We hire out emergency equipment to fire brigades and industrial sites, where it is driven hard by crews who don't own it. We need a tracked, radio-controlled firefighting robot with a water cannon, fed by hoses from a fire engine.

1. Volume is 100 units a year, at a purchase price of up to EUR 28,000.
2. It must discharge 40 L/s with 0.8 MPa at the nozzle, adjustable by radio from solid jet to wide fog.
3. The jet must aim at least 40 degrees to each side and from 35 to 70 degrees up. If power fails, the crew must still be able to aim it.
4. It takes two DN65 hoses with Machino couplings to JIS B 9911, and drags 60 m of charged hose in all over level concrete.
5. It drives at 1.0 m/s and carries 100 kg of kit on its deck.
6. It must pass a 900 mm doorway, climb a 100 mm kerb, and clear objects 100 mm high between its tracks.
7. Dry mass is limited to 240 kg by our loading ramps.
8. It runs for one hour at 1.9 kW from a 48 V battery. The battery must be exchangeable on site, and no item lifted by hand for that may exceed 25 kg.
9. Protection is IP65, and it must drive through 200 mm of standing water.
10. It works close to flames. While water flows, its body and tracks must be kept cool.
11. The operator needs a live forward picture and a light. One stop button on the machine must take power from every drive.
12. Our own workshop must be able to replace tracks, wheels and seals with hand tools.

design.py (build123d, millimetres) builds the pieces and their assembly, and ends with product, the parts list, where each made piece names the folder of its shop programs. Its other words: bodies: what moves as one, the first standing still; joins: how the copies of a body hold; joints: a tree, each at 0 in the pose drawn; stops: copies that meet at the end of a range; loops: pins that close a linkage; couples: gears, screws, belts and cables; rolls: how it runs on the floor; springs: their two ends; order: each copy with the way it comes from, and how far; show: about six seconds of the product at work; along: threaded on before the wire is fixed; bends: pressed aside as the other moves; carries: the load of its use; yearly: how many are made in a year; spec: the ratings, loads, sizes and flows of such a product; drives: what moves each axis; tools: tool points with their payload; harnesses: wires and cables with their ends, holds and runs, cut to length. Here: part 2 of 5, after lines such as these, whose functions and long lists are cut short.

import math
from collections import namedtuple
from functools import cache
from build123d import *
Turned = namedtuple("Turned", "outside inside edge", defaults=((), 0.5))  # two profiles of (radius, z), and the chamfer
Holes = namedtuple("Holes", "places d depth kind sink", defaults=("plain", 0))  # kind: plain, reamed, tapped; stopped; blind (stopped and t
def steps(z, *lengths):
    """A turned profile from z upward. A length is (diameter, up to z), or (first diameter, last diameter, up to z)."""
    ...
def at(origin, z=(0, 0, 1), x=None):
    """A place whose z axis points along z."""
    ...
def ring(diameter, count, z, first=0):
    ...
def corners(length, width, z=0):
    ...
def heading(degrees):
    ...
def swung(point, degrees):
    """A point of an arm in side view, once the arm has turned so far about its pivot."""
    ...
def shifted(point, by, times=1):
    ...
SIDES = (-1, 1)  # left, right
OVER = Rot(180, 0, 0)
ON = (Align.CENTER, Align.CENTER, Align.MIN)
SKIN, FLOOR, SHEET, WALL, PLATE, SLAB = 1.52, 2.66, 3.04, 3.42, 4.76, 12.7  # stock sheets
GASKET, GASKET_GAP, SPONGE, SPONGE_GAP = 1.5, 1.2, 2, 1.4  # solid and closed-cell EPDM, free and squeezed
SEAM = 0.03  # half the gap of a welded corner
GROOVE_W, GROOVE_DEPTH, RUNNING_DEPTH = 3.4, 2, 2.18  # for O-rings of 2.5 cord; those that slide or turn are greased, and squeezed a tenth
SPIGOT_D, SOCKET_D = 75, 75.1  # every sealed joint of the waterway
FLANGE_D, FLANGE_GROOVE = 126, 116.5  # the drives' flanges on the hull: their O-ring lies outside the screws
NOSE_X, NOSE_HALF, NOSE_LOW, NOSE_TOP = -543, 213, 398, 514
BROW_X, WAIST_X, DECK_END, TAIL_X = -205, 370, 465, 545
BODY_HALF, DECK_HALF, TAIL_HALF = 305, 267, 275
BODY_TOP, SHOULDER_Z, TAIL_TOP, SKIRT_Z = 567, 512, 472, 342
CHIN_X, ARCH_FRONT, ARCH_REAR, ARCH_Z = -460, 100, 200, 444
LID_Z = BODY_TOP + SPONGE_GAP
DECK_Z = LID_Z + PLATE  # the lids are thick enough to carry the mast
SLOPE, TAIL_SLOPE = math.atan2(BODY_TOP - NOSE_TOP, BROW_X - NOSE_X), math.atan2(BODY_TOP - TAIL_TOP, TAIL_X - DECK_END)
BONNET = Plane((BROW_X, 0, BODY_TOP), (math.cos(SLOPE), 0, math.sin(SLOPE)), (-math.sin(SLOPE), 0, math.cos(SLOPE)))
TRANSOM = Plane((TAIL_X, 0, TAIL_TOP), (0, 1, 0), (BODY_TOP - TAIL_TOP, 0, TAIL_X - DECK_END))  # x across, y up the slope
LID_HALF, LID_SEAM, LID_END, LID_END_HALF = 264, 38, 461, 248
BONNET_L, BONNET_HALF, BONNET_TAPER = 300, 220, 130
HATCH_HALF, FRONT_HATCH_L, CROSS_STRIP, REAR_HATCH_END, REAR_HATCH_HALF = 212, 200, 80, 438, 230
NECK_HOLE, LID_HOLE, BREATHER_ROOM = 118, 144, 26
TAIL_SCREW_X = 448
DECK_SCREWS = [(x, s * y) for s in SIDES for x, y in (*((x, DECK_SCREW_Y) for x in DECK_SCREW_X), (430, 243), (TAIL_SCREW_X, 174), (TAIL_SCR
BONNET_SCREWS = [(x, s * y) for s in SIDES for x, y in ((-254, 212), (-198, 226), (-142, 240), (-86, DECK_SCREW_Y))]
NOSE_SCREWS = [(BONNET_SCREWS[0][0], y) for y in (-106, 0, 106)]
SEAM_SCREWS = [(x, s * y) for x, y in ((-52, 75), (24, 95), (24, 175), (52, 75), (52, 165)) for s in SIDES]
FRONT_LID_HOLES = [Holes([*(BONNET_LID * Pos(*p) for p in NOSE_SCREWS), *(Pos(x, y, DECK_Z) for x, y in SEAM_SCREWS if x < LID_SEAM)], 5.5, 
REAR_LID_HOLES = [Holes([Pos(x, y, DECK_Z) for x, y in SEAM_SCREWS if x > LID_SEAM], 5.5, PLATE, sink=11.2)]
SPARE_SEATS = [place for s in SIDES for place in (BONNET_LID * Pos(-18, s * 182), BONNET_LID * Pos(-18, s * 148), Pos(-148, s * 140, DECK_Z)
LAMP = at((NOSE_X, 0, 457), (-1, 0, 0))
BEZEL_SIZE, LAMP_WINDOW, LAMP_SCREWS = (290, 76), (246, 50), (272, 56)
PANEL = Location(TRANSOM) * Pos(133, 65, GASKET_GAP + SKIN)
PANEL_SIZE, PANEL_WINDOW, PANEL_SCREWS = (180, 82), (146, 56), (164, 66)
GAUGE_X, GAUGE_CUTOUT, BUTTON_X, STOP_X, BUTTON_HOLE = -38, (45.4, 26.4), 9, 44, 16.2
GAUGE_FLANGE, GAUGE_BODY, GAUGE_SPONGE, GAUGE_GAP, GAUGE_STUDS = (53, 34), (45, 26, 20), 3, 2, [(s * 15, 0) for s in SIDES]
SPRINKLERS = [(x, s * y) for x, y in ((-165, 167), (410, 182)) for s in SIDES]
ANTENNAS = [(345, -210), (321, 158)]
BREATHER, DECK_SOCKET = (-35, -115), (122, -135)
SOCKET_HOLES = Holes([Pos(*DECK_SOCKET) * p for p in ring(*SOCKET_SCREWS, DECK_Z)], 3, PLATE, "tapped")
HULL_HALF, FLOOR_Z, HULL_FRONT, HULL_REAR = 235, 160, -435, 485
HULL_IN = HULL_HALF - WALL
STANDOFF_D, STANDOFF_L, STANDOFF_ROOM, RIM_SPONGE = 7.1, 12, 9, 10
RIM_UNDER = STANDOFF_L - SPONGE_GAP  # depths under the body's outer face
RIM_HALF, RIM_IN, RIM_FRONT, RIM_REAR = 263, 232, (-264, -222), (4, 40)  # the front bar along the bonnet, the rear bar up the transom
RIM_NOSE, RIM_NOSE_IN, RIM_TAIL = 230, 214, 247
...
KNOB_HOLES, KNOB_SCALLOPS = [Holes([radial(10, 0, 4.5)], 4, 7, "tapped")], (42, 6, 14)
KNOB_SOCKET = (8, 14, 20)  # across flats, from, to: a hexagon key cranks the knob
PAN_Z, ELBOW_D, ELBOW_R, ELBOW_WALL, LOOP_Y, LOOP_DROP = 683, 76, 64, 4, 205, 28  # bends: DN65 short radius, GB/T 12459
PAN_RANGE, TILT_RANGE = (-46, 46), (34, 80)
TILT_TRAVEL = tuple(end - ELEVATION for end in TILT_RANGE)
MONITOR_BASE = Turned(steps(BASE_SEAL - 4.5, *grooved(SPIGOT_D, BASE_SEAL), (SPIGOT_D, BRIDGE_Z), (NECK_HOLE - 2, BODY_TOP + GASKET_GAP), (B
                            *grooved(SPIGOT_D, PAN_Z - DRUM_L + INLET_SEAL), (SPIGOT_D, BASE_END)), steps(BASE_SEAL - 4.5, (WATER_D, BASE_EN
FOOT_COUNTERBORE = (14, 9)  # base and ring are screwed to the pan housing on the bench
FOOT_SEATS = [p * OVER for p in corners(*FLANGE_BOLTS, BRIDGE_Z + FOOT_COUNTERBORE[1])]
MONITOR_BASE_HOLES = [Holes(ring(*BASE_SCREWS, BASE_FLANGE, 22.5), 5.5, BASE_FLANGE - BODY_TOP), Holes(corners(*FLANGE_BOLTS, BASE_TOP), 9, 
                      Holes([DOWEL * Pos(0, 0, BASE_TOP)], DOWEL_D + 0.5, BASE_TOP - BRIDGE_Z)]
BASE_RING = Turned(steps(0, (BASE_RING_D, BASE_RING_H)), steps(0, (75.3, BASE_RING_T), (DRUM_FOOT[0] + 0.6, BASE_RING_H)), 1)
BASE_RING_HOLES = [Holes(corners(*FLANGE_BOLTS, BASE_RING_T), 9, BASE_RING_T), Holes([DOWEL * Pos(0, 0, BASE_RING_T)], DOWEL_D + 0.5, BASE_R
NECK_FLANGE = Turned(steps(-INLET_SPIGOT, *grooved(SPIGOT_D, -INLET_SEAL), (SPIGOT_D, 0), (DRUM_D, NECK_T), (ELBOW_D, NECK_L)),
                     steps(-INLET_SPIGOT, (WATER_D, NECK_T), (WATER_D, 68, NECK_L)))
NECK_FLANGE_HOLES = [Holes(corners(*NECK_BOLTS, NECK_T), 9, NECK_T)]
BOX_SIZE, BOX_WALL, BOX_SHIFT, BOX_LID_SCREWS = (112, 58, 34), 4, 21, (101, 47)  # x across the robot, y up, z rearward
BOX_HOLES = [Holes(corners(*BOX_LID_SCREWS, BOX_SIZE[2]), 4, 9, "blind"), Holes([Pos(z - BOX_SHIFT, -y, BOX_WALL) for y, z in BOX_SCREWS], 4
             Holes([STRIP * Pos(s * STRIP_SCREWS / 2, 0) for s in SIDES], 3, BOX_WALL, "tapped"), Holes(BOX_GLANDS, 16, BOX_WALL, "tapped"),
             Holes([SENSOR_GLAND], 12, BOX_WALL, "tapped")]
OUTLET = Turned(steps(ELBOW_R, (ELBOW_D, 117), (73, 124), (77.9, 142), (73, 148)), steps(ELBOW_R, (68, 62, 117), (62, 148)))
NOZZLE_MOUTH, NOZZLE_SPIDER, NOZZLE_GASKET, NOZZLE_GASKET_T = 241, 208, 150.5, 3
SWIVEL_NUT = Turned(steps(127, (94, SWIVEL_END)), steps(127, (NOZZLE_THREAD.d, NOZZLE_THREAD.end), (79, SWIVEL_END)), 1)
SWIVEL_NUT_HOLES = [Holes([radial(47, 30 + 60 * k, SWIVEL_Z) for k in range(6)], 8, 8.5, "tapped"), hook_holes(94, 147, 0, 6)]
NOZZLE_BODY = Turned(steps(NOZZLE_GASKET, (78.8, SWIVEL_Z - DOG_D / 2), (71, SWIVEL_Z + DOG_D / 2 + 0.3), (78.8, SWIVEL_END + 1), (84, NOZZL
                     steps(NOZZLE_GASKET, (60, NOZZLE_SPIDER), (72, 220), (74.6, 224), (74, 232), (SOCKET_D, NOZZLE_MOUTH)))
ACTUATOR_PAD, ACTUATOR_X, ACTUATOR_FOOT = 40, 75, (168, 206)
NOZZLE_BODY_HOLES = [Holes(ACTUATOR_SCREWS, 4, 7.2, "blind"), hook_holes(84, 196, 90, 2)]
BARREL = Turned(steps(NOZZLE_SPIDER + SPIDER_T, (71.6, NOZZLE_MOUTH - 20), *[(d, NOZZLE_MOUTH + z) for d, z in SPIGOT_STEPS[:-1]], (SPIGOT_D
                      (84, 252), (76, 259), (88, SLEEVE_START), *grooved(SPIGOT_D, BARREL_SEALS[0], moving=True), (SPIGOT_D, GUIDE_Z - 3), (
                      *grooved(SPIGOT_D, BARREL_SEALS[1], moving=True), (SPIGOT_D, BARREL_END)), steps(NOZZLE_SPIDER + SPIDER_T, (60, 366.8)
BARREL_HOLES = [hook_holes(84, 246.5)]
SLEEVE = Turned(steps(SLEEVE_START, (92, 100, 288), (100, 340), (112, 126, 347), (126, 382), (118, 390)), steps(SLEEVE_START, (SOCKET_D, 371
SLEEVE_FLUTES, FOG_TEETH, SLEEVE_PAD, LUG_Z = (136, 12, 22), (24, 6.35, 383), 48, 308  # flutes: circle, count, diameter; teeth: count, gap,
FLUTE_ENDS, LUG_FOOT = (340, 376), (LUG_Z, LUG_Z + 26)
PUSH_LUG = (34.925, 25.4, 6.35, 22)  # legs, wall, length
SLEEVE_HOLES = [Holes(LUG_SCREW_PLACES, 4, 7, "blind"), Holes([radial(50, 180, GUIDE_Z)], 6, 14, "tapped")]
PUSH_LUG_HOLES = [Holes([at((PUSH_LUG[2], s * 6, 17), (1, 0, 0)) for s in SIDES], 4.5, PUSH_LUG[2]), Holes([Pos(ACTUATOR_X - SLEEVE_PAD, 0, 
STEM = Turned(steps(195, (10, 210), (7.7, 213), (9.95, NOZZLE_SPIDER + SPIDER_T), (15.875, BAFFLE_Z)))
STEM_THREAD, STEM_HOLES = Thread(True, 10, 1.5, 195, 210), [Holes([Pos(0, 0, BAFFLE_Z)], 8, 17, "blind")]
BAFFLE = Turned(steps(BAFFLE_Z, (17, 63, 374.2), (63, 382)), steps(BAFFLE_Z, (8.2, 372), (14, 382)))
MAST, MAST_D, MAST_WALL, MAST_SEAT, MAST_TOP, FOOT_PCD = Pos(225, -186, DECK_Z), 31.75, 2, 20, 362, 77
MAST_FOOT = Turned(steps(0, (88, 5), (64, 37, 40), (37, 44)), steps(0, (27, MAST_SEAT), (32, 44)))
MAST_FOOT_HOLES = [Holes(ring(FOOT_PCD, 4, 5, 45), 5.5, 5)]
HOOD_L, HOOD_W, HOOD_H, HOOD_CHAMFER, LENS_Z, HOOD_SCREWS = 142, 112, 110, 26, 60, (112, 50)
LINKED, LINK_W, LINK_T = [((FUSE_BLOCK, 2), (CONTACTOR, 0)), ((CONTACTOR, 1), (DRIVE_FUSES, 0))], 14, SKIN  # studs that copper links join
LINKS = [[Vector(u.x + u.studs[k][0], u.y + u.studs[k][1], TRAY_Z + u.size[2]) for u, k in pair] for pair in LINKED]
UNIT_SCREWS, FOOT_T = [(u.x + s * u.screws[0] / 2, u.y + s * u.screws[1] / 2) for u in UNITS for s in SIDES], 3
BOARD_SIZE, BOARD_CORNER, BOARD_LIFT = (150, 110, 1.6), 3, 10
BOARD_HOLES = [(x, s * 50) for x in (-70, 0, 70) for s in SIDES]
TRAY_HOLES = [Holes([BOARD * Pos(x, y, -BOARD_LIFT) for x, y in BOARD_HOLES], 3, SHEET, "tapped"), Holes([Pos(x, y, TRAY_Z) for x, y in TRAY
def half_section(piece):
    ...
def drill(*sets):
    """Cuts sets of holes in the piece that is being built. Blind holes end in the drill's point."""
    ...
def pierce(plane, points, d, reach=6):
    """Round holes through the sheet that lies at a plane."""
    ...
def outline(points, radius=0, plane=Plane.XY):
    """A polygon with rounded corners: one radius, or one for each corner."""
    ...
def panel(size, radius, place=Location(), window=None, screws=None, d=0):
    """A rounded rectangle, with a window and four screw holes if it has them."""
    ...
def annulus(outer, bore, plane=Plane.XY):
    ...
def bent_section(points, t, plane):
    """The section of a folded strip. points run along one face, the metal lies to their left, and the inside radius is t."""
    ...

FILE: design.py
def fold(a, b, out, normal, t, length=0, angle=90):
    """A bend along the edge a to b of a sheet's outer face, away from its normal, and a flat of this length after it."""
    a, b, out, normal = (Vector(v) for v in (a, b, out, normal))
    c, s = heading(angle)
    with BuildSketch(Plane(a - normal * 2 * t, out, out.cross(normal))) as section:
        with BuildLine():
            outer, inner = CenterArc((0, 0), 2 * t, 90 - angle, angle), CenterArc((0, 0), t, 90 - angle, angle)
            Line(outer @ 1, inner @ 1)
            Polyline(inner @ 0, *([inner @ 0 + Vector(c, -s) * length, outer @ 0 + Vector(c, -s) * length] if length else []), outer @ 0)
        make_face()
    extrude(section.sketch, (b - a).length, dir=(b - a).normalized())


def key_outline(key, floor, z):
    """A round-ended key, or its seat on the +x side of a shaft."""
    with BuildSketch(Plane((floor, 0, z), (0, 0, 1), (1, 0, 0))) as seat:
        SlotOverall(key[2], key[0])
    return seat.sketch


def flat(x, ends, width=60):
    """A flat across the +x side of a round piece, between two values of z."""
    with BuildSketch(Plane((x, 0, sum(ends) / 2), (0, 0, 1), (1, 0, 0))) as face:
        Rectangle(ends[1] - ends[0], width)
    return face.sketch


def block(x, y, z, mode=Mode.ADD):
    """A box between two values on each axis."""
    with Locations((sum(x) / 2, sum(y) / 2, sum(z) / 2)):
        Box(*(abs(b - a) for a, b in (x, y, z)), mode=mode)


def rod(d, start, end, place=Location(), mode=Mode.ADD):
    """A cylinder along the z axis of a place."""
    with Locations(place * Pos(0, 0, (start + end) / 2)):
        Cylinder(d / 2, abs(end - start), mode=mode)


def hexagon(flats, start, end, mode=Mode.ADD):
    with BuildSketch(Plane.XY.offset(start)) as section:
        RegularPolygon(flats / 2, 6, major_radius=False)
    extrude(section.sketch, end - start, mode=mode)


def both(half):
    return -half, half


def symmetric(half):
    """An outline from its half on the +y side."""
    return half + [(x, -y) for x, y in half[::-1]]


# ======== Upper body


def flank(x):
    """Half the body's width at x."""
    if x < BROW_X:
        return BODY_HALF - (BODY_HALF - NOSE_HALF) * (BROW_X - x) / (BROW_X - NOSE_X)
    return BODY_HALF - (BODY_HALF - TAIL_HALF) * max(x - WAIST_X, 0) / (TAIL_X - WAIST_X)


@cache
def body_facets():
    """The corners of each outer facet of the upper body."""
    inset, rise = BODY_HALF - DECK_HALF, BODY_TOP - SHOULDER_Z
    run_out = inset / ((BODY_HALF - NOSE_HALF) / (BROW_X - NOSE_X) + inset / rise * math.tan(SLOPE))  # the shoulder dies away ahead of the brow
    shoulder_end = DECK_END + (TAIL_X - DECK_END) * rise / (BODY_TOP - TAIL_TOP)
    brow_skirt = SKIRT_Z + (ARCH_Z - SKIRT_Z) * (BROW_X - CHIN_X) / (ARCH_FRONT - CHIN_X)
    nose_low, nose_top, kink, brow, waist, rump, tail_top, tail_low, waist_low, arch_rear, arch_front, brow_low, chin = ((x, flank(x), z) for x, z in (
        (NOSE_X, NOSE_LOW), (NOSE_X, NOSE_TOP), (BROW_X - run_out, BODY_TOP - run_out * math.tan(SLOPE)), (BROW_X, SHOULDER_Z), (WAIST_X, SHOULDER_Z),
        (shoulder_end, SHOULDER_Z), (TAIL_X, TAIL_TOP), (TAIL_X, SKIRT_Z), (WAIST_X, SKIRT_Z), (ARCH_REAR, ARCH_Z), (ARCH_FRONT, ARCH_Z), (BROW_X, brow_skirt), (CHIN_X, SKIRT_Z)))
    deck_front, deck_waist, deck_rear = ((x, flank(x) - inset, BODY_TOP) for x in (BROW_X, WAIST_X, DECK_END))
    across = {"nose": [nose_low, nose_top], "bonnet": [nose_top, kink, deck_front], "deck": [deck_front, deck_waist, deck_rear],
              "transom": [deck_rear, rump, tail_top], "tail": [tail_top, tail_low]}
    along = {"cheek": [nose_low, nose_top, kink, brow, brow_low, chin], "flank": [brow, waist, waist_low, arch_rear, arch_front, brow_low],
             "quarter": [waist, rump, tail_top, tail_low, waist_low], "shoulder": [kink, deck_front, deck_waist, waist, brow], "haunch": [deck_waist, deck_rear, rump, waist]}
    on_side = lambda points, s: [Vector(x, s * y, z) for x, y, z in points]
    facets = {name: on_side(points, 1) + on_side(points[::-1], -1) for name, points in across.items()}
    return facets | {(name, s): on_side(points, s)[::-s] for name, points in along.items() for s in SIDES}


def facet_normal(points):
    return sum((a.cross(b) for a, b in zip(points, points[1:] + points[:1])), Vector()).normalized() * -1


def folded_facets(*folds):
    """Adds the facets that these folds join, as one sheet. Edges that meet another facet stand back for a corner weld."""
    facets, plates, bend_edges = body_facets(), [], {}
    for name in dict.fromkeys(sum(folds, ())):
        points, lines = facets[name], []
        normal = facet_normal(points)
        for a, b in zip(points, points[1:] + points[:1]):
            other = next((k for k, p in facets.items() if k != name and a in p and b in p), None)
            angle = normal.get_angle(facet_normal(facets[other])) if other else 0
            mitre = SKIN * math.tan(math.radians(angle / 2))
            if (name, other) in folds or (other, name) in folds:
                back = 2 * mitre
            elif angle > 70:  # the top sheet laps the side's edge
                back = SKIN / heading(angle)[1] + SEAM if isinstance(name, tuple) else 0
            else:
                back = mitre + SEAM if other else 0
            inward = (b - a).cross(normal).normalized()
            lines.append((a + inward * back, (b - a).normalized(), inward, other, angle))
        flat = [p + way * ((q - p).dot(inward) / way.dot(inward)) for (p, way, *_), (q, _, inward, *_) in zip(lines[-1:] + lines, lines)]
        plates.append(Solid.extrude(Face(Wire.make_polygon(flat)), normal * -SKIN))
        for a, b, (_, way, inward, other, angle) in zip(flat, flat[1:] + flat[:1], lines):
            bend_edges[name, other] = a, b, way, inward, normal, angle
    add(plates)
    for first, second in folds:
        a, b, way, inward, normal, angle = bend_edges[first, second]
        d, c = bend_edges[second, first][:2]
        start, end = max(0, (c - a).dot(way)) + 1, min((b - a).length, (d - a).dot(way)) - 1  # a relief at each end, welded shut
        fold(a + way * start, a + way * end, -inward, normal, SKIN, angle=angle)


def front_hatch():
    """Cuts the opening over the battery, which runs from the bonnet across the brow."""
    edge = [(5, -HATCH_HALF), (5, HATCH_HALF), (-FRONT_HATCH_L, HATCH_HALF), (-FRONT_HATCH_L, -HATCH_HALF)]
    extrude(outline(edge, (0, 0, 12, 12), BONNET), 6, both=True, mode=Mode.SUBTRACT)
    edge = [(BROW_X - 5, HATCH_HALF), (BROW_X - 5, -HATCH_HALF), (-CROSS_STRIP, -HATCH_HALF), (-CROSS_STRIP, HATCH_HALF)]
    extrude(outline(edge, (0, 0, 12, 12), Plane.XY.offset(BODY_TOP)), 6, both=True, mode=Mode.SUBTRACT)


def deck_openings(neck):
    deck = Plane.XY.offset(BODY_TOP)
    front_hatch()
    extrude(panel((REAR_HATCH_END - CROSS_STRIP, 2 * REAR_HATCH_HALF), 12, Pos((REAR_HATCH_END + CROSS_STRIP) / 2, 0, BODY_TOP)), 6, both=True, mode=Mode.SUBTRACT)
    pierce(deck, [(0, 0)], neck)
    pierce(deck, [BREATHER], BREATHER_ROOM)
    pierce(deck, DECK_SCREWS, STANDOFF_ROOM)
    pierce(deck, SEAM_SCREWS, 6.5)


def make_bonnet():
    with BuildPart() as bonnet:
        folded_facets(("nose", "bonnet"))
        front_hatch()
        pierce(BONNET, BONNET_SCREWS + NOSE_SCREWS, STANDOFF_ROOM)
        extrude(panel(LAMP_WINDOW, 4, LAMP), 6, both=True, mode=Mode.SUBTRACT)
        pierce(LAMP, corners(*LAMP_SCREWS), 4.5)
    return bonnet.part


def make_body_top():
    with BuildPart() as top:
        folded_facets(("deck", "transom"), ("transom", "tail"))
        deck_openings(NECK_HOLE)
        pierce(Plane.XY, ring(*BASE_SCREWS, BODY_TOP, 22.5), 6.5)
        extrude(panel(PANEL_WINDOW, 4, PANEL), 8, both=True, mode=Mode.SUBTRACT)
        pierce(PANEL, corners(*PANEL_SCREWS), 5.4, 8)  # clinch nuts M4
    return top.part


@cache
def make_body_side_left():
    cheek, side, quarter, shoulder, haunch = ((name, -1) for name in ("cheek", "flank", "quarter", "shoulder", "haunch"))
    with BuildPart() as sheet:
        folded_facets((side, cheek), (side, quarter), (side, shoulder), (quarter, haunch))
    return sheet.part


def make_body_side_right():
    with BuildPart() as sheet:
        mirror(make_body_side_left(), Plane.XZ)
    return sheet.part


def bonnet_outline(end, plane):
    half = [(end, LID_HALF), (-BONNET_TAPER, LID_HALF), (-BONNET_L, BONNET_HALF)]
    return outline(symmetric(half), (0, 0, 6, 6, 0, 0), plane)


def deck_outline(start, z):
    half = [(start, LID_HALF), (WAIST_X, LID_HALF), (LID_END, LID_END_HALF)]
    return outline(symmetric(half), (0, 0, 6, 6, 0, 0), Plane.XY.offset(z))


def make_front_lid():
    lift, deck = DECK_Z - BODY_TOP, Plane.XY.offset(DECK_Z)
    back = (2 * PLATE - lift) * math.tan(SLOPE / 2)  # from the brow to the start of the lid's bend
    with BuildPart() as lid:
        block((BROW_X + back, LID_SEAM - 0.5), both(LID_HALF), (LID_Z, DECK_Z))
        fold((BROW_X + back, -LID_HALF, DECK_Z), (BROW_X + back, LID_HALF, DECK_Z), (-1, 0, 0), (0, 0, 1), PLATE, angle=math.degrees(SLOPE))
        extrude(bonnet_outline(-back, BONNET.offset(lift)), -PLATE)
        pierce(deck, [(0, 0)], LID_HOLE)  # open to the rear, so that the lid comes off with the monitor in place
        pierce(deck, [p for p in DECK_SCREWS if p[0] < LID_SEAM], 6)
        pierce(BONNET.offset(lift), BONNET_SCREWS, 6)
        pierce(deck, [*SPRINKLERS[:2], BREATHER], 12.3)
        for seat in SPARE_SEATS:
            pierce(seat, [(0, 0)], 6.4)  # clinch nuts M5
        drill(*FRONT_LID_HOLES)
    return lid.part


def make_rear_lid():
    deck = Plane.XY.offset(DECK_Z)
    with BuildPart() as lid:
        extrude(deck_outline(LID_SEAM + 0.5, LID_Z), PLATE)
        pierce(deck, [(0, 0)], LID_HOLE)
        pierce(deck, [p for p in DECK_SCREWS if p[0] > LID_SEAM], 6)
        pierce(deck, [*SPRINKLERS[2:], *ANTENNAS], 12.3)
        pierce(deck, [DECK_SOCKET], 20.3)
        for place in (MAST, AERIAL_ENTRY):
            pierce(place, [(0, 0)], 12.3)
        pierce(MAST, ring(FOOT_PCD, 4, 0, 45), 6.4)  # clinch nuts M5
        drill(*REAR_LID_HOLES, SOCKET_HOLES)
    return lid.part


def make_deck_gasket():
    with BuildPart() as gasket:
        extrude(deck_outline(BROW_X, BODY_TOP), SPONGE)
        deck_openings(LID_HOLE)
    return gasket.part


def make_bonnet_gasket():
    with BuildPart() as gasket:
        extrude(bonnet_outline(0, BONNET), SPONGE)
        front_hatch()
        pierce(BONNET, BONNET_SCREWS + NOSE_SCREWS, STANDOFF_ROOM)
    return gasket.part


def make_lamp_bezel():
    with BuildPart() as bezel:
        extrude(panel(BEZEL_SIZE, 4, window=LAMP_WINDOW, screws=LAMP_SCREWS, d=4.5), SHEET)
    return bezel.part


def make_switch_panel():
    with BuildPart() as plate:
        extrude(panel(PANEL_SIZE, 4, screws=PANEL_SCREWS, d=4.5), -SKIN)
        extrude(panel(GAUGE_CUTOUT, 0.5, Pos(GAUGE_X, 0)), -SKIN, mode=Mode.SUBTRACT)
        pierce(Plane.XY, [(BUTTON_X, 0), (STOP_X, 0)], BUTTON_HOLE)
    return plate.part


def make_panel_gasket():
    with BuildPart() as gasket:
        extrude(panel(PANEL_SIZE, 4, window=PANEL_WINDOW, screws=PANEL_SCREWS, d=4.5), GASKET)
    return gasket.part


def make_gauge_gasket():
    with BuildPart() as gasket:
        extrude(panel(GAUGE_FLANGE, 1.5), GAUGE_SPONGE)
        extrude(panel(GAUGE_BODY, 0.5), GAUGE_SPONGE, mode=Mode.SUBTRACT)
    return gasket.part


def make_gauge_bracket():
    y, z = GAUGE_FLANGE[1] / 2 - 0.5, -GAUGE_BODY[2] - SKIN
    with BuildPart() as bracket:
        extrude(bent_section([(-y, -SKIN), (-y, z), (y, z), (y, -SKIN)], SKIN, Plane.YZ), GAUGE_BODY[0] / 2, both=True)
        extrude(panel((14, 12), 1, Pos(0, 0, z)), SKIN, mode=Mode.SUBTRACT)  # for the plug
        pierce(Plane.XY.offset(z), GAUGE_STUDS, 4.5)
    return bracket.part


# ======== Hull

LEDGE_HOLES = [Holes([Pos(LEDGE_HOLE - LEDGE_SIZE[0] / 2, 0, SLAB)], 6, SLAB, "tapped")]
INLET = at((HULL_REAR, 0, INLET_Z), (1, 0, 0))
RAIL_HOLES = [Holes([Pos(s * BATTERY_FEET[0] / 2, 0, SLAB) for s in SIDES], 8, SLAB, "tapped")]


def make_hull_floor():
    with BuildPart() as floor:
        extrude(bent_section(HULL_LINE, FLOOR, Plane.XZ), HULL_IN, both=True)
        with BuildSketch(Plane(INLET)):
            Circle(SPIGOT_D / 2 + PIPE_FLOAT + 1.5)
            for bolt in corners(*FLANGE_BOLTS)[:2]:
                SlotCenterPoint((0, 0), bolt.position, 8 + 2 * PIPE_FLOAT)
        extrude(amount=-FLOOR, mode=Mode.SUBTRACT)
        pierce(CHARGE, [(0, 0)], 20.3)
        pierce(LAMP_GLAND, [(0, 0)], 12.3)
        for hatch in HATCHES:
            extrude(panel(SERVICE_WINDOW, 6, hatch), 6, both=True, mode=Mode.SUBTRACT)
            pierce(hatch, corners(*SERVICE_SCREWS), 6.4)  # clinch nuts M5
    return floor.part


def under_deck(depth):
    """The deck's rear and front corner in side view, so far under the body's outer face."""
    return [(DECK_END - depth * math.tan(TAIL_SLOPE / 2), BODY_TOP - depth), (BROW_X + depth * math.tan(SLOPE / 2), BODY_TOP - depth)]


def make_hull_side():
    with BuildPart() as side:
        extrude(outline([*HULL_LINE, *under_deck(RIM_UNDER)], [0, *[2 * FLOOR] * 3, FLOOR, 0, FLOOR, FLOOR], Plane.XZ), WALL / 2, both=True)
        pierce(Plane.XZ, [SPROCKET], 72.3)
        pierce(Plane.XZ, [Pos(*SPROCKET) * p for p in ring(DRIVE_PCD, 4, 0, 45)] + BRIDGE_BOLTS + ANCHORS, 9)
        pierce(Plane.XZ, [*STOP_POSTS, IDLER_PIVOT], 10.5)
    return side.part


def rim_frame(t, under, rear_bar):
    """A closed frame that follows bonnet, deck and transom, with its underside so far under the body's outer face."""
    rear, front = TRANSOM.from_local_coords((0, RIM_REAR[0], -under)), BONNET.from_local_coords((RIM_FRONT[0], 0, -under))
    line, deck, reach = [(rear.X, rear.Z), *under_deck(under), (front.X, front.Z)], Plane.XY.offset(BODY_TOP), 2 * RIM_UNDER
    front_window = [(20, RIM_IN), (-100, RIM_IN), (-190, RIM_NOSE_IN), (RIM_FRONT[1], RIM_NOSE_IN)]
    rear_window = [(RIM_IN, 115), (RIM_IN, rear_bar), (-RIM_IN, rear_bar), (-RIM_IN, 115)]
    with BuildPart() as frame:
        extrude(bent_section(line[::-1], t, Plane.XZ), RIM_HALF, both=True)
        extrude(outline(symmetric(front_window), (0, 0, 0, 8, 8), BONNET), reach, both=True, mode=Mode.SUBTRACT)
        for start, stop in ((BROW_X, REAR_HATCH_END), (TAIL_SCREW_X + 7.5, DECK_END + 10)):  # a cross bar stays under the lid's rear edge
            extrude(outline(symmetric([(start, RIM_IN), (stop, RIM_IN)]), 0, deck), -2 * reach, mode=Mode.SUBTRACT)
        extrude(outline(rear_window, (0, 8, 8), TRANSOM), -reach, mode=Mode.SUBTRACT)
        for s in SIDES:  # it narrows with the body
            nose = [(-BONNET_TAPER, RIM_HALF), (RIM_FRONT[0], RIM_NOSE), (RIM_FRONT[0], RIM_HALF)]
            tail = [(WAIST_X, RIM_HALF), (DECK_END - 12, RIM_TAIL), (TAIL_X, RIM_TAIL), (TAIL_X, RIM_HALF)]
            for corner, plane in ((nose, BONNET), (tail, deck)):
                extrude(outline([(x, s * y) for x, y in corner], 0, plane), TAIL_TOP - BODY_TOP - reach, mode=Mode.SUBTRACT)
        pierce(deck, DECK_SCREWS, STANDOFF_D, reach)
        pierce(BONNET, BONNET_SCREWS + NOSE_SCREWS, STANDOFF_D, reach)
    return frame.part


def make_hull_rim():
    with BuildPart() as rim:
        add(rim_frame(FLOOR, RIM_UNDER, RIM_REAR[1]))
        for boss in BODY_BOSSES:  # the holes let the body lie 2 mm off, either way
            pierce(boss, [(0, 0)], BOSS_HOLE, 2 * RIM_UNDER)
    return rim.part


def make_rim_gasket():
    """Cut flat in one piece, and drawn unsqueezed as it lies. It runs inside the bosses on the flanks, and outside those on the transom."""
    with BuildPart() as gasket:
        add(rim_frame(RIM_SPONGE, RIM_SPONGE + 0.1, REAR_SEAL_END))
        for boss in BODY_BOSSES:
            if abs(boss.position.Y) > RIM_IN:
                notch = boss * Pos(0, math.copysign(BOSS_D / 2, boss.position.Y))
                extrude(panel((BOSS_D + 1, 2 * BOSS_D + 1), BOSS_D / 2, notch), -RIM_UNDER, mode=Mode.SUBTRACT)
    return gasket.part


def make_body_boss():
    return turned(BODY_BOSS, BODY_BOSS_HOLES)


def make_bridge():
    """Carries the monitor's recoil into both walls, and backs the deck's gasket under the seam of the lids."""
    x, y = BRIDGE_HALF - 2 * PLATE, BRIDGE_Y - 2 * PLATE
    with BuildPart() as bridge:
        block(both(x), both(y), (BRIDGE_Z - PLATE, BRIDGE_Z))
        for s in SIDES:
            fold((s * x, 3 - y, BRIDGE_Z), (s * x, y - 3, BRIDGE_Z), (s, 0, 0), (0, 0, 1), PLATE, 20)
            fold((6 - x, s * y, BRIDGE_Z), (x - 6, s * y, BRIDGE_Z), (0, s, 0), (0, 0, 1), PLATE, BRIDGE_LIP)
        with BuildSketch(Plane.XZ):
            with Locations(*BRIDGE_BOLTS):
                SlotOverall(*BRIDGE_SLOT)
        extrude(amount=HULL_IN, both=True, mode=Mode.SUBTRACT)
        pierce(Plane.XY.offset(BRIDGE_Z), [(0, 0)], RISER_PILOT + 0.4)
        pierce(Plane.XY.offset(BRIDGE_Z), [DOWEL], DOWEL_D + 0.5)
        pierce(Plane.XY.offset(BRIDGE_Z), [BREATHER], BREATHER_ROOM)
        drill(*BRIDGE_HOLES)
    return bridge.part


def make_bridge_shim():
    """Its slots are open below, so that it drops in over the two bolts."""
    with BuildPart() as shim:
        with BuildSketch():
            RectangleRounded(*SHIM_SIZE, 3)
            with Locations(*[(x, -SHIM_SIZE[1] / 2) for x, _ in BRIDGE_BOLTS]):
                SlotCenterToCenter(SHIM_SIZE[1], BRIDGE_SLOT[1], rotation=90, mode=Mode.SUBTRACT)
        extrude(amount=SHIM)
    return shim.part


def make_tray():
    y = TRAY_HALF - 2 * SHEET
    with BuildPart() as tray:
        block(TRAY_X, both(y), (TRAY_Z - SHEET, TRAY_Z))
        for s in SIDES:
            fold((TRAY_X[0], s * y, TRAY_Z - SHEET), (TRAY_X[1], s * y, TRAY_Z - SHEET), (0, s, 0), (0, 0, -1), SHEET, 28)
        pierce(Plane.XY.offset(TRAY_Z), UNIT_SCREWS, 5.4)  # clinch nuts M4
        drill(*TRAY_HOLES)
    return tray.part


def make_tray_ledge():
    with BuildPart() as ledge:
        Box(*LEDGE_SIZE, align=ON)
        drill(*LEDGE_HOLES)
    return ledge.part


def make_battery_rail():
    with BuildPart() as rail:
        Box(*RAIL_SIZE, align=ON)
        drill(*RAIL_HOLES)
    return rail.part


def make_service_cover():
    with BuildPart() as cover:
        extrude(panel(SERVICE_SIZE, 6, screws=SERVICE_SCREWS, d=5.5), SKIN)
    return cover.part


def make_belly_cover():
    with BuildPart() as cover:
        extrude(panel(SERVICE_SIZE, 6, screws=SERVICE_SCREWS, d=5.5), FLOOR)
        pierce(Plane.XY, ring(*DRAIN_HOLES[:2], 0), DRAIN_HOLES[2])
        pierce(Plane.XY, [(0, 0)], DRAIN_STEM)
    return cover.part


def make_power_link():
    span = (LINKS[0][1] - LINKS[0][0]).length
    with BuildPart() as bar:
        with BuildSketch():
            SlotCenterToCenter(span, LINK_W)
            with GridLocations(span, 0, 2, 1):
                Circle(5.5 / 2, mode=Mode.SUBTRACT)
        extrude(amount=LINK_T)
    return bar.part


def make_service_gasket():
    with BuildPart() as gasket:
        extrude(panel(SERVICE_SIZE, 6, window=SERVICE_WINDOW, screws=SERVICE_SCREWS, d=5.5), SPONGE)
    return gasket.part


# ======== Running gear

TRACK_WHEELS = [(SPROCKET, SPROCKET_R), (IDLER, WHEEL_R), (ROAD_WHEELS[0], WHEEL_R), (REAR_WHEEL, WHEEL_R)]


@cache
def track_spans():
    """For each wheel that the track wraps: centre, radius, the angles at which the track arrives and leaves, and the straight that follows."""
    leaving = []
    for (a, ra), (b, rb) in zip(TRACK_WHEELS, TRACK_WHEELS[1:] + TRACK_WHEELS[:1]):
        angle = math.degrees(math.atan2(b[1] - a[1], b[0] - a[0]) - math.acos((ra - rb) / math.dist(a, b)))
        leaving.append((angle % 360, math.sqrt(math.dist(a, b) ** 2 - (ra - rb) ** 2)))
    return [(Vector(c), r, leaving[k - 1][0], leaving[k - 1][0] + (leaving[k][0] - leaving[k - 1][0]) % 360, leaving[k][1]) for k, (c, r) in enumerate(TRACK_WHEELS)]


def cord_depth():
    """The cords lie so far out from the inner face that the lugs have the sprocket's pitch."""
    inner = sum(r * math.radians(end - start) + straight for _, r, start, end, straight in track_spans())
    return (TEETH * inner / (2 * math.pi) - LUGS * SPROCKET_R) / (LUGS - TEETH)


def track_places(shift=0):
    """A place at each pitch on the track's inner face, with y pointing outward; the second lies on top of the sprocket."""
    cord = cord_depth()
    pitch, places = 2 * math.pi * (SPROCKET_R + cord) / TEETH, []
    run = ((SPROCKET_R + cord) * math.radians(90 - track_spans()[0][2]) + shift * pitch) % pitch
    for centre, r, start, end, straight in track_spans():
        arc = (r + cord) * math.radians(end - start)
        while run < arc + straight:
            places.append(Pos(centre) * Rot(0, 0, start + math.degrees(min(run, arc) / (r + cord)) - 90) * Pos(min(arc - run, 0), r))
            run += pitch
        run -= arc + straight
    return places


def track_outline(lift):
    with BuildSketch() as loop:
        with BuildLine():
            arcs = [CenterArc(centre, r + lift, start, end - start) for centre, r, start, end, _ in track_spans()]
            for a, b in zip(arcs, arcs[1:] + arcs[:1]):
                Line(a @ 1, b @ 0)
        make_face()
    return loop.sketch

def make_track():
    """An endless track with two staggered rows of tread bars. Its cords and the steel cores of its lugs are left undrawn."""
    with BuildPart() as track:
        extrude(track_outline(CARCASS), TRACK_W / 2, both=True)
        extrude(track_outline(0), TRACK_W / 2, both=True, mode=Mode.SUBTRACT)
        for s in SIDES:
            with BuildSketch():
                with Locations(*track_places(s / 4)):
                    Polygon((-TREAD_BASE / 2, CARCASS - 2), (TREAD_BASE / 2, CARCASS - 2), (TREAD_TIP / 2, CARCASS + TREAD_H), (-TREAD_TIP / 2, CARCASS + TREAD_H), align=None)
                add(track_outline(CARCASS + TREAD_H), mode=Mode.INTERSECT)
            extrude(amount=s * TRACK_W / 2)
        with BuildSketch(mode=Mode.PRIVATE) as drive_lug:
            with BuildLine():
                a, b = (ThreePointArc((s * LUG_BASE / 2, 0.5), (s * LUG_WAIST / 2, -LUG_H / 2), (s * LUG_TIP / 2, -LUG_H)) for s in SIDES)
                Line(a @ 0, b @ 0)
                Line(a @ 1, b @ 1)
            make_face()
        with BuildSketch():
            with Locations(*track_places()):
                add(drive_lug.sketch)
        extrude(amount=LUG_W / 2, both=True)
    return track.part


FRAME_HOLES = [Holes([Pos(x, z, PLATE / 2) for x, z in (*GUARD_SCREWS, *((LUG_X, AXLE_Z + s * LUG_SCREWS / 2) for s in SIDES))], 5, PLATE, "tapped")]


def make_track_frame():
    with BuildPart() as frame:
        with BuildSketch():
            add(outline(FRAME_LINE, 5))
            for x, z, length, height in FRAME_WINDOWS:
                with Locations((x, z)):
                    RectangleRounded(length, height, 14, mode=Mode.SUBTRACT)
            with Locations(*ARM_PIVOTS, *STOP_POSTS):
                Circle(10.5 / 2, mode=Mode.SUBTRACT)
            with Locations(*ANCHORS):
                Circle(8.4 / 2, mode=Mode.SUBTRACT)
            with Locations(shifted(REAR_WHEEL, (sum(TENSION_TRAVEL) / 2, 0))):
                SlotCenterToCenter(TENSION_TRAVEL[1] - TENSION_TRAVEL[0], 10.5, mode=Mode.SUBTRACT)
        extrude(amount=PLATE / 2, both=True)
        drill(*FRAME_HOLES)
    return frame.part


@cache
def make_side_plate_left():
    nose, _, _, tail, apex = (Vector(x, -GUARD_Y, z) for x, z in GUARD_LINE)
    with BuildPart() as plate:
        extrude(outline(GUARD_LINE, GUARD_RADII, Plane.XZ.offset(GUARD_Y)), -SHEET)
        for a, b, clear in ((nose, apex, (36, 45)), (apex, tail, (45, 12))):  # a stiffening lip along each upper edge
            way = (b - a).normalized()
            fold(a + way * clear[0], b - way * clear[1], (-way.Z, 0, way.X), (0, -1, 0), SHEET, 10)
        pierce(Plane.XZ.offset(GUARD_Y), GUARD_SCREWS, 5.5)
    return plate.part


def make_side_plate_right():
    with BuildPart() as plate:
        mirror(make_side_plate_left(), Plane.XZ)
    return plate.part


def turned(piece, holes=()):
    """A piece that is turned and then drilled."""
    with BuildPart() as part:
        revolve(half_section(piece), Axis.Z)
        drill(*holes)
    return part.part


def tube(outer, bore, length):
    with BuildPart() as part:
        extrude(annulus(outer, bore), length)
    return part.part


def axle(length):
    """Ground bar, tapped M10 at both ends."""
    return Turned(steps(-length / 2, (POST_D, length / 2)), edge=1), [Holes([Pos(0, 0, length / 2), OVER * Pos(0, 0, length / 2)], 10, 24, "blind")]


def spacer(length):
    return Turned(steps(0, (SPACER_D, length)), steps(0, (SPACER_BORE, length)), 0.3)


POST, ARM_AXLE = axle(FRAME_GAP), axle(ARM_GAP)
BEARING_SPACER, FRAME_SPACER, ARM_SPACER = spacer(2 * WHEEL_SEAT), spacer(FRAME_GAP / 2 - CLIP_Z), spacer(ARM_GAP / 2 - CLIP_Z)
ARM_HOLES, IDLER_ARM_HOLES = ([Holes([Pos(*pin, PLATE / 2)], PIN_HOLE, PLATE, "reamed")] for pin in ((0, ARM_LEG), IDLER_PIN))


def make_post():
    return turned(*POST)


def make_arm_axle():
    return turned(*ARM_AXLE)


def make_bearing_spacer():
    return turned(BEARING_SPACER)


def make_frame_spacer():
    return turned(FRAME_SPACER)


def make_arm_spacer():
    return turned(ARM_SPACER)


def make_plate_spacer():
    return turned(GUARD_SPACER)


def make_wheel():
    return turned(WHEEL)


def make_arm_plate():
    with BuildPart() as arm:
        with BuildSketch() as shape:
            Circle(ARM_BOSS / 2)
            for end in ((-ARM_REACH, -ARM_DROP), (0, ARM_LEG), tuple(ARM_LEG * v for v in heading(ARM_FINGER))):
                SlotCenterPoint((end[0] / 2, end[1] / 2), end, ARM_W)
            fillet([v for v in shape.vertices() if math.hypot(v.X, v.Y) < ARM_LEG / 2 and abs(v.Y) > 0.01], 6)
            Circle(30.2 / 2, mode=Mode.SUBTRACT)
            with Locations((-ARM_REACH, -ARM_DROP)):
                Circle(10.2 / 2, mode=Mode.SUBTRACT)
        extrude(amount=PLATE / 2, both=True)
        drill(*ARM_HOLES)
    return arm.part


def make_idler_arm():
    """A bell crank from the strut to the idler. The stop post stands in the slot of its tail."""
    axle_end, tail = shifted((0, 0), heading(IDLER_RAKE), -IDLER_ARM), shifted((0, 0), heading(TAIL_RAKE + sum(IDLER_SWING) / 2), IDLER_TAIL)
    sweep_length = math.dist(*(swung((IDLER_TAIL, 0), angle) for angle in IDLER_SWING))
    with BuildPart() as arm:
        with BuildSketch() as shape:
            for end, width in ((tail, ARM_BOSS), (axle_end, ARM_W), (IDLER_PIN, IDLER_LEG_W)):
                SlotCenterPoint((end[0] / 2, end[1] / 2), end, width)
            fillet([v for v in shape.vertices() if math.hypot(v.X, v.Y) < ARM_LEG / 2 and v.Y < ARM_W / 2], 6)
            Circle(30.2 / 2, mode=Mode.SUBTRACT)
            with Locations(axle_end):
                Circle(10.2 / 2, mode=Mode.SUBTRACT)
            with Locations(tail):
                SlotOverall(sweep_length + round(POST_D), TAIL_SLOT, rotation=90 + TAIL_RAKE + sum(IDLER_SWING) / 2, mode=Mode.SUBTRACT)
        extrude(amount=PLATE / 2, both=True)
        drill(*IDLER_ARM_HOLES)
    return arm.part


def make_arm_hub():
    return turned(ARM_HUB)


def make_arm_pin():
    return turned(ARM_PIN)


def make_anchor_post():
    return turned(ANCHOR_POST, ANCHOR_HOLES)


def make_pin_sleeve():
    return turned(PIN_SLEEVE)


def make_anchor_sleeve():
    return turned(ANCHOR_SLEEVE)


def coil(spring):
    return tube(spring["outer"], spring["outer"] - 2 * spring["wire"], spring["fitted_length"])


def make_road_spring():
    return coil(ROAD_SPRING)


def make_front_spring():
    return coil(FRONT_SPRING)


def make_idler_spring():
    return coil(IDLER_SPRING)


def make_tension_slide():
    with BuildPart() as slide:
        Box(*SLIDE_SIZE, SLAB, align=ON)
        drill(*SLIDE_HOLES)
    return slide.part


def make_tension_lug():
    with BuildPart() as lug:
        Box(*LUG_SIZE, SLAB, align=ON)
        drill(*LUG_HOLES)
    return lug.part


# ======== Track drive


def hull_flange(piece, groove, holes):
    """A turned piece with an O-ring groove in the face that lies on the hull."""
    with BuildPart() as flange:
        revolve(half_section(piece), Axis.Z)
        extrude(annulus(groove + GROOVE_W, groove - GROOVE_W), GROOVE_DEPTH, mode=Mode.SUBTRACT)
        drill(*holes)
    return flange.part


def make_drive_housing():
    return hull_flange(DRIVE_HOUSING, FLANGE_GROOVE, DRIVE_HOUSING_HOLES)


def make_drive_shaft():
    with BuildPart() as shaft:
        revolve(half_section(DRIVE_SHAFT), Axis.Z)
        for key, z in ((DRIVE_KEY, DRIVE_KEY_Z), (HUB_KEY, HUB_KEY_Z)):
            extrude(key_outline(key, DRIVE_KEY_FLOOR, z), key[1], mode=Mode.SUBTRACT)
        drill(*DRIVE_SHAFT_HOLES)
    return shaft.part


def make_sprocket_hub():
    with BuildPart() as hub:
        revolve(half_section(SPROCKET_HUB), Axis.Z)
        block((0, DRIVE_KEYWAY), both(DRIVE_KEY[0] / 2), (HUB_START, HUB_END), Mode.SUBTRACT)
        drill(*SPROCKET_HUB_HOLES)
    return hub.part


def sprocket_gap():
    """The room that a lug sweeps on its way into the sprocket and out again."""
    with BuildSketch() as gap:
        with Locations((TOOTH_ROOT + 0.75 * TOOTH_GAP, 0)):
            SlotOverall(1.5 * TOOTH_GAP, TOOTH_GAP)
    return gap.sketch


def sprocket_outline():
    gap, tip = sprocket_gap(), SPROCKET_R - 0.2
    with BuildSketch() as teeth:
        Circle(tip)
        with PolarLocations(0, TEETH):
            add(gap, mode=Mode.SUBTRACT)
        fillet([v for v in teeth.vertices() if math.hypot(v.X, v.Y) > tip - 0.01], TOOTH_TIP_R)
    return teeth.sketch


def make_sprocket():
    """Its rounded teeth bear on the whole width of a lug, at the root, where the flank stands upright."""
    with BuildPart() as disc:
        extrude(sprocket_outline(), SPROCKET_W / 2, both=True)
        rod(SPROCKET_BORE, *both(SPROCKET_W), mode=Mode.SUBTRACT)
        drill(*SPROCKET_HOLES)
    return disc.part


def make_sprocket_rim():
    return turned(SPROCKET_RIM, SPROCKET_RIM_HOLES)


def make_end_washer():
    return tube(40, 10.5, PLATE)


# ======== Pipework

TAP = at((0, PIPE_D / 2, TAP_Z), (0, 1, 0))
PIPE_HOLES = [Holes([TAP], TAP_HOLE, 8)]


def make_main_pipe():
    with BuildPart() as pipe:
        with BuildLine() as path:
            FilletPolyline((PIPE_REAR, 0, INLET_Z), (0, 0, INLET_Z), (0, 0, PIPE_TOP), radius=PIPE_BEND)
        sweep(annulus(PIPE_D, PIPE_D - 2 * PIPE_WALL, Plane((PIPE_REAR, 0, INLET_Z), (0, -1, 0), (-1, 0, 0))), path.wire())
        drill(*PIPE_HOLES)
    return pipe.part


def make_pipe_flange():
    return turned(PIPE_FLANGE, PIPE_FLANGE_HOLES)


def make_riser_flange():
    return turned(RISER_FLANGE, RISER_FLANGE_HOLES)


def make_pipe_shim():
    with BuildPart() as shim:
        extrude(annulus(PIPE_FLANGE_D, PIPE_SHIM_BORE), SHIM)
        pierce(Plane.XY, corners(*FLANGE_BOLTS), 9)
    return shim.part


def make_tap_boss():
    return turned(TAP_BOSS)


def make_y_flange():
    return hull_flange(Y_FLANGE, Y_GROOVE, Y_FLANGE_HOLES)


def make_y_branch():
    """Mitred to the flange, and cut back to the plane on which it meets its twin."""
    c, s = heading(Y_ANGLE)
    with BuildPart() as branch:
        extrude(annulus(PIPE_D, PIPE_D - 2 * PIPE_WALL), BRANCH_L, both=True)
        split(bisect_by=Plane((0, 0, 0), z_dir=(-s, 0, c)))
        split(bisect_by=Plane((0, 0, 0), z_dir=(c, 0, s)))
    return branch.part


def make_valve_housing():
    return turned(VALVE_HOUSING)


def make_valve_seat():
    return turned(VALVE_SEAT, VALVE_SEAT_HOLES)


def make_poppet():
    return turned(POPPET)


def make_valve_spring():
    return coil(VALVE_SPRING)


SPIDER_HOLES = [Holes([Pos(0, 0, SPIDER_T)], SPIDER_BORE, SPIDER_T, "reamed")]


def make_spider():
    with BuildPart() as spider:
        with BuildSketch():
            Circle(SPIDER_D / 2)
            Circle(30.5, mode=Mode.SUBTRACT)
            Circle(12)
            with PolarLocations(20, 3):
                Rectangle(24, 7)
        extrude(amount=SPIDER_T)
        drill(*SPIDER_HOLES)
    return spider.part


def make_sprinkler():
    """Its four jets fan out on the cap, which turns them down onto the deck; the water runs on as a sheet over the flanks and tracks."""
    with BuildPart() as head:
        revolve(half_section(SPRINKLER), Axis.Z)
        drill(SPRINKLER_BORE)
        drill(*SPRINKLER_JETS)
    return head.part


def make_sprinkler_cap():
    return turned(SPRINKLER_CAP)


# ======== Monitor


def make_monitor_base():
    with BuildPart() as base:
        revolve(half_section(MONITOR_BASE), Axis.Z)
        drill(*MONITOR_BASE_HOLES)
        for seat in FOOT_SEATS:
            rod(FOOT_COUNTERBORE[0], 0, FOOT_COUNTERBORE[1], seat, Mode.SUBTRACT)
    return base.part


def make_base_gasket():
    with BuildPart() as gasket:
        extrude(annulus(BASE_D, NECK_HOLE), GASKET)
        pierce(Plane.XY, ring(*BASE_SCREWS, 0, 22.5), 5.5)
    return gasket.part


def make_base_ring():
    return turned(BASE_RING, BASE_RING_HOLES)


def drum_window():
    """The worm reaches in here."""
    return flat(WINDOW_X, (WORM_Z - WINDOW_W / 2, WORM_Z + WINDOW_W / 2), DRUM_D)


def swivel_housing(piece, holes):
    with BuildPart() as housing:
        revolve(half_section(piece), Axis.Z)
        extrude(drum_window(), DRUM_D / 2, mode=Mode.SUBTRACT)
        for pad in DRUM_PADS:
            rod(PAD_D, 0, 4, pad, Mode.SUBTRACT)  # spot face for the tap drill
        drill(*holes)
    return housing.part


def make_pan_housing():
    return swivel_housing(PAN_HOUSING, PAN_HOUSING_HOLES)


def make_tilt_housing():
    return swivel_housing(TILT_HOUSING, TILT_HOUSING_HOLES)


def make_pan_cover():
    return turned(PAN_COVER, PAN_COVER_HOLES)


def make_tilt_cover():
    return turned(TILT_COVER, TILT_COVER_HOLES)


def make_spindle():
    with BuildPart() as spindle:
        revolve(half_section(SPINDLE), Axis.Z)
        extrude(key_outline(WHEEL_KEY, WHEEL_KEY_FLOOR, WORM_Z), WHEEL_KEY[1], mode=Mode.SUBTRACT)
    return spindle.part


def make_lock_ring():
    with BuildPart() as nut:
        revolve(half_section(LOCK_RING), Axis.Z)
        drill(*LOCK_RING_HOLES)
    return nut.part


def stop_gap(travel):
    """What the stop screw's dog sweeps in the ring, with corners for the cutter."""
    reach = STOP_FLOOR + 12
    with BuildSketch() as gap:
        with BuildLine():
            arcs = []
            for r in (STOP_FLOOR, reach):
                half_dog = math.degrees(math.asin(DOG_D / 2 / r))
                arcs.append(CenterArc((0, 0), r, STOP_ANGLE + travel[0] - half_dog, travel[1] - travel[0] + 2 * half_dog))
            for u in (0, 1):
                Line(arcs[0] @ u, arcs[1] @ u)
        make_face()
        fillet(gap.vertices(), 3.3)
    return gap.sketch


def stop_ring(travel):
    with BuildPart() as collar:
        revolve(half_section(STOP_RING), Axis.Z)
        split(bisect_by=Plane.XY.offset(WHEEL_TOP))
        extrude(stop_gap(travel), 0.5 - STOP_COLLAR[0], dir=(0, 0, -1), mode=Mode.SUBTRACT)
        block((0, WHEEL_KEYWAY), both(WHEEL_KEY[0] / 2), (-DRUM_L, 0), Mode.SUBTRACT)
    return collar.part


def make_pan_stop_ring():
    return stop_ring(PAN_RANGE)


def make_tilt_stop_ring():
    return stop_ring(TILT_TRAVEL)


def flank_point(h, x, s):
    """Radius and angle of the wheel's flank s, where the worm's thread meets it h above and x inside the worm's axis."""
    r, flare, depth = math.hypot(x, h), math.tan(math.radians(20)), x - WORM_D / 2
    along = s * (LEAD / 4 + BACKLASH / 2 - (r - WORM_D / 2) * flare) + LEAD * math.atan2(h, x) / math.tau
    contact = depth / (s * flare * x / r + LEAD * h / (math.tau * r ** 2))
    return math.hypot(PITCH_R - depth, contact), math.atan2(contact, PITCH_R - depth) + (along - contact) / PITCH_R


def tooth_gap(h):
    """One gap of the worm wheel, h above the worm's axis. At mid height a tooth points to +x."""
    root, tip = math.sqrt(ROOT_ARC ** 2 - h ** 2), WORM_D - ROOT_ARC
    with BuildSketch(Plane.XY.offset(WORM_Z + h).rotated((0, 0, 180 / WHEEL_TEETH))) as gap:
        with BuildLine():
            flanks = []
            for s in SIDES:
                (_, foot), *upper = (flank_point(h, x, s) for x in (root, (root + tip) / 2, tip))
                flanks.append(ThreePointArc(*((r * math.cos(angle), r * math.sin(angle)) for r, angle in ((WORM_X - root, foot), *upper))))
            for u in (0, 1):
                Line(flanks[0] @ u, flanks[1] @ u)
        make_face()
    return gap.sketch


def make_worm_wheel():
    with BuildPart() as wheel:
        revolve(half_section(WORM_WHEEL), Axis.Z)
        gap = loft([tooth_gap(k * (WHEEL_FACE + 0.4) / 4) for k in range(-2, 3)], mode=Mode.PRIVATE)
        with PolarLocations(0, WHEEL_TEETH):
            add(gap, mode=Mode.SUBTRACT)
        block((0, WHEEL_KEYWAY), both(WHEEL_KEY[0] / 2), (-DRUM_L, 0), Mode.SUBTRACT)
    return wheel.part


def knob_flat():
    return flat(KNOB_FLAT, (WORM_ENDS[0] - 3, KNOB_Z - 1), 20)


def make_worm():
    """One start, right-handed; at 4.3 degrees of lead it holds the joint without a brake."""
    root, top = WORM_D / 2 - 1.25 * MODULE, WORM_D / 2 + MODULE + 0.3
    flare = WORM_TIP / 2 + (top - root) * math.tan(math.radians(20))
    with BuildPart() as worm:
        revolve(half_section(WORM), Axis.Z)
        section = outline([(root, -WORM_TIP / 2), (top, -flare), (top, flare), (root, WORM_TIP / 2)], plane=Plane.XZ)
        turn = sweep(section, Edge.make_helix(LEAD, LEAD, root), is_frenet=True, mode=Mode.PRIVATE)
        for k in range(-5, 5):
            add(Pos(0, 0, (k - 0.25) * LEAD) * Rot(0, 0, 90) * turn, mode=Mode.SUBTRACT)
        drill(WORM_SOCKET)
        block((0, WORM_KEYWAY[1]), both(WORM_KEYWAY[0] / 2), (WORM_ENDS[1] - WORM_KEYWAY[2], WORM_ENDS[1]), Mode.SUBTRACT)
        extrude(knob_flat(), 2, mode=Mode.SUBTRACT)
    return worm.part


CASE_SCREW_PLACES = [at((CASE_SEAT, j * CASE_SCREWS[1] / 2, i * CASE_SCREWS[0] / 2), (1, 0, 0)) for i in SIDES for j in SIDES]


def make_worm_case():
    with BuildPart() as case:
        block(both(CASE_DEPTH), both(CASE_HALF), (CASE_START, CASE_END))
        rod(DRUM_D, -CASE_HALF, CASE_HALF, at((-WORM_X, 0, 0), (0, 1, 0), (-1, 0, 0)), Mode.SUBTRACT)  # the saddle
        revolve(outline([(0, CASE_START), *CASE_BORE, (0, CASE_END)], plane=Plane.XZ), Axis.Z, mode=Mode.SUBTRACT)
        for place in CASE_SCREW_PLACES:
            rod(CASE_COUNTERBORE[0], -2 * CASE_DEPTH, 0, place, Mode.SUBTRACT)
            rod(CASE_COUNTERBORE[1], 0, CASE_DEPTH, place, Mode.SUBTRACT)
        drill(*CASE_HOLES)
    return case.part


def make_case_cover():
    """It keeps grit and flame from the worm's seal."""
    with BuildPart() as cover:
        extrude(panel((2 * CASE_DEPTH, 2 * CASE_HALF), 1, screws=MOTOR_SCREWS, d=4.5), SKIN)
        pierce(Plane.XY, [(0, 0)], 15.8)
    return cover.part


def make_sensor_bracket():
    x, (low, high) = -DRUM_D / 2, BRACKET_Z
    with BuildPart() as bracket:
        extrude(bent_section([(x - BRACKET_FOOT, low), (x, low), (x, high)], SKIN, Plane.XZ), BRACKET_W / 2, both=True)
        pierce(Plane.XY.offset(low), [(SENSOR_X, 0)], SENSOR_NECK + 0.6)
        for seat in BRACKET_SCREWS:
            pierce(seat, [(0, 0)], 4.5)
    return bracket.part


def make_hand_knob():
    with BuildPart() as knob:
        revolve(half_section(KNOB), Axis.Z)
        for place in ring(*KNOB_SCALLOPS[:2], 0):
            rod(KNOB_SCALLOPS[2], 0, 20, place, Mode.SUBTRACT)
        hexagon(*KNOB_SOCKET, Mode.SUBTRACT)
        drill(*KNOB_HOLES)
    return knob.part


def make_cross_pipe():
    return tube(PIPE_D, PIPE_D - 2 * ELBOW_WALL, LOOP_Y - ELBOW_R)


def make_neck_flange():
    return turned(NECK_FLANGE, NECK_FLANGE_HOLES)


def box_pocket():
    """The room in the junction box, with a post left in each corner."""
    x, y, post = BOX_SIZE[0] / 2 - BOX_WALL, BOX_SIZE[1] / 2 - BOX_WALL, 10
    return outline([(x, post - y), (x, y - post), (x - post, y), (post - x, y), (-x, y - post), (-x, post - y), (post - x, -y), (x - post, -y)], 7, Plane.XY.offset(BOX_WALL))


def make_junction_box():
    with BuildPart() as box:
        extrude(panel(BOX_SIZE, BOX_WALL), BOX_SIZE[2])
        extrude(box_pocket(), BOX_SIZE[2], mode=Mode.SUBTRACT)
        drill(*BOX_HOLES)
    return box.part


def make_junction_lid():
    with BuildPart() as lid:
        extrude(panel(BOX_SIZE, BOX_WALL, screws=BOX_LID_SCREWS, d=4.5), SHEET)
    return lid.part


def make_junction_gasket():
    with BuildPart() as gasket:
        extrude(panel(BOX_SIZE, BOX_WALL, screws=BOX_LID_SCREWS, d=4.5), GASKET)
        extrude(box_pocket(), -BOX_WALL, mode=Mode.SUBTRACT)
    return gasket.part


# ======== Nozzle


def make_outlet():
    return turned(OUTLET)

def make_nozzle_gasket():
    return tube(78.5, 62, NOZZLE_GASKET_T)


def make_swivel_nut():
    return turned(SWIVEL_NUT, SWIVEL_NUT_HOLES)


def make_nozzle_body():
    with BuildPart() as body:
        revolve(half_section(NOZZLE_BODY), Axis.Z)
        extrude(flat(ACTUATOR_PAD, ACTUATOR_FOOT), 5, mode=Mode.SUBTRACT)
        drill(*NOZZLE_BODY_HOLES)
    return body.part


def make_barrel():
    return turned(BARREL, BARREL_HOLES)


def make_pattern_sleeve():
    with BuildPart() as sleeve:
        revolve(half_section(SLEEVE), Axis.Z)
        with Locations(*ring(*SLEEVE_FLUTES[:2], FLUTE_ENDS[0], 180 / SLEEVE_FLUTES[1])):
            Cylinder(SLEEVE_FLUTES[2] / 2, FLUTE_ENDS[1] - FLUTE_ENDS[0], align=ON, mode=Mode.SUBTRACT)
        with Locations(*ring(112, FOG_TEETH[0], FOG_TEETH[2])):
            Box(14, FOG_TEETH[1], 10, align=ON, mode=Mode.SUBTRACT)
        extrude(flat(SLEEVE_PAD, LUG_FOOT), 5, mode=Mode.SUBTRACT)
        drill(*SLEEVE_HOLES)
    return sleeve.part


def make_push_lug():
    high, long, wall, width = PUSH_LUG
    with BuildPart() as lug:
        extrude(outline([(0, 0), (high, 0), (high, wall), (wall, wall), (wall, long), (0, long)], plane=Plane.XZ), width / 2, both=True)
        drill(*PUSH_LUG_HOLES)
    return lug.part


def make_baffle_stem():
    return turned(STEM, STEM_HOLES)


def make_baffle():
    return turned(BAFFLE)


# ======== Camera mast


def make_mast_foot():
    return turned(MAST_FOOT, MAST_FOOT_HOLES)


def make_mast_tube():
    return tube(MAST_D, MAST_D - 2 * MAST_WALL, MAST_TOP - MAST_SEAT)


def make_mast_plate():
    with BuildPart() as plate:
        extrude(panel((HOOD_L, HOOD_W - 2 * SKIN - 0.6), 1, screws=HOOD_SCREWS, d=4.5), SHEET)
        pierce(Plane.XY, [(0, 0)], 24)
    return plate.part


def hood_line(inset, low):
    half, top, cut = HOOD_W / 2 - inset, HOOD_H - inset, HOOD_CHAMFER - inset * (2 - math.sqrt(2))
    return [(half, low), (half, top - cut), (half - cut, top), (cut - half, top), (-half, top - cut), (-half, low)]


def make_camera_hood():
    with BuildPart() as hood:
        extrude(bent_section(hood_line(0, 0), SKIN, Plane.YZ), HOOD_L / 2, both=True)
    return hood.part


def hood_end(lens):
    root, x = SHEET + 2 * SKIN, HOOD_L / 2
    line = hood_line(SKIN + SEAM, SHEET)
    notch = [(-42, SHEET), (-42, root + 1), (-40, root + 1), (-40, root)]
    with BuildPart() as end:
        extrude(outline(line + notch + [(-y, z) for y, z in notch[::-1]], (0, *[SKIN] * 4), Plane.YZ.offset(x)), -SKIN)
        fold((x, -40, root), (x, 40, root), (0, 0, -1), (1, 0, 0), SKIN, 20)
        pierce(Plane.XY.offset(SHEET), corners(*HOOD_SCREWS)[2:], 5.4, 3)  # clinch nuts M4
        if lens:
            pierce(Plane.YZ.offset(x), [(0, LENS_Z)], 50.4)
    return end.part


def make_hood_front():
    return hood_end(True)


def make_hood_back():
    return hood_end(False)


def make_control_board():
    with BuildPart() as board:
        extrude(panel(BOARD_SIZE, BOARD_CORNER), BOARD_SIZE[2])
        pierce(Plane.XY, BOARD_HOLES, 3.2)
    return board.part


# ======== Bought parts

HEX_KEY = {3: 2.5, 4: 3, 5: 4, 6: 5, 8: 6, 10: 8}
SMALL_KEY = {4: 2.5, 5: 3, 6: 4, 8: 5, 10: 6}
FLATS = {4: 7, 5: 8, 6: 10, 8: 13, 10: 16, 12: 18, 16: 20, 20: 26, 50: 56}


@cache
def cap_screw(d, length):  # ISO 4762
    with BuildPart() as screw:
        revolve(half_section(Turned(steps(-length, (d, 0), ({3: 5.5, 4: 7, 5: 8.5, 6: 10, 8: 13}[d], d)), edge=0.4)), Axis.Z)
        hexagon(HEX_KEY[d], 0.45 * d, d, Mode.SUBTRACT)
    return screw.part


@cache
def button_screw(d, length):  # ISO 7380
    with BuildPart() as screw:
        with BuildSketch(Plane.XZ):
            with BuildLine():
                edge = Polyline((0.4 * d, 0.55 * d), (0, 0.55 * d), (0, -length), (0.4 * d, -length), (d / 2, 0.1 * d - length), (d / 2, 0), (0.95 * d, 0), (0.95 * d, 0.08 * d))
                RadiusArc(edge @ 0, edge @ 1, d)
            make_face()
        revolve(axis=Axis.Z)
        hexagon(SMALL_KEY[d], 0.15 * d, d, Mode.SUBTRACT)
    return screw.part


def make_body_screw():  # ISO 7380-2 M6 x 10: its collar spans the rim's wide hole
    with BuildPart() as screw:
        add(button_screw(6, 10))
        rod(13.6, 0, 1.2)
        hexagon(SMALL_KEY[6], 0.9, 6, Mode.SUBTRACT)
    return screw.part


@cache
def sunk_screw(d, length):  # ISO 10642
    with BuildPart() as screw:
        revolve(outline([(0, -length), (0.4 * d, -length), (d / 2, 0.1 * d - length), (d / 2, -0.62 * d), (1.12 * d, 0), (0, 0)], plane=Plane.XZ), Axis.Z)
        hexagon(SMALL_KEY[d], -0.4 * d, 0, Mode.SUBTRACT)
    return screw.part
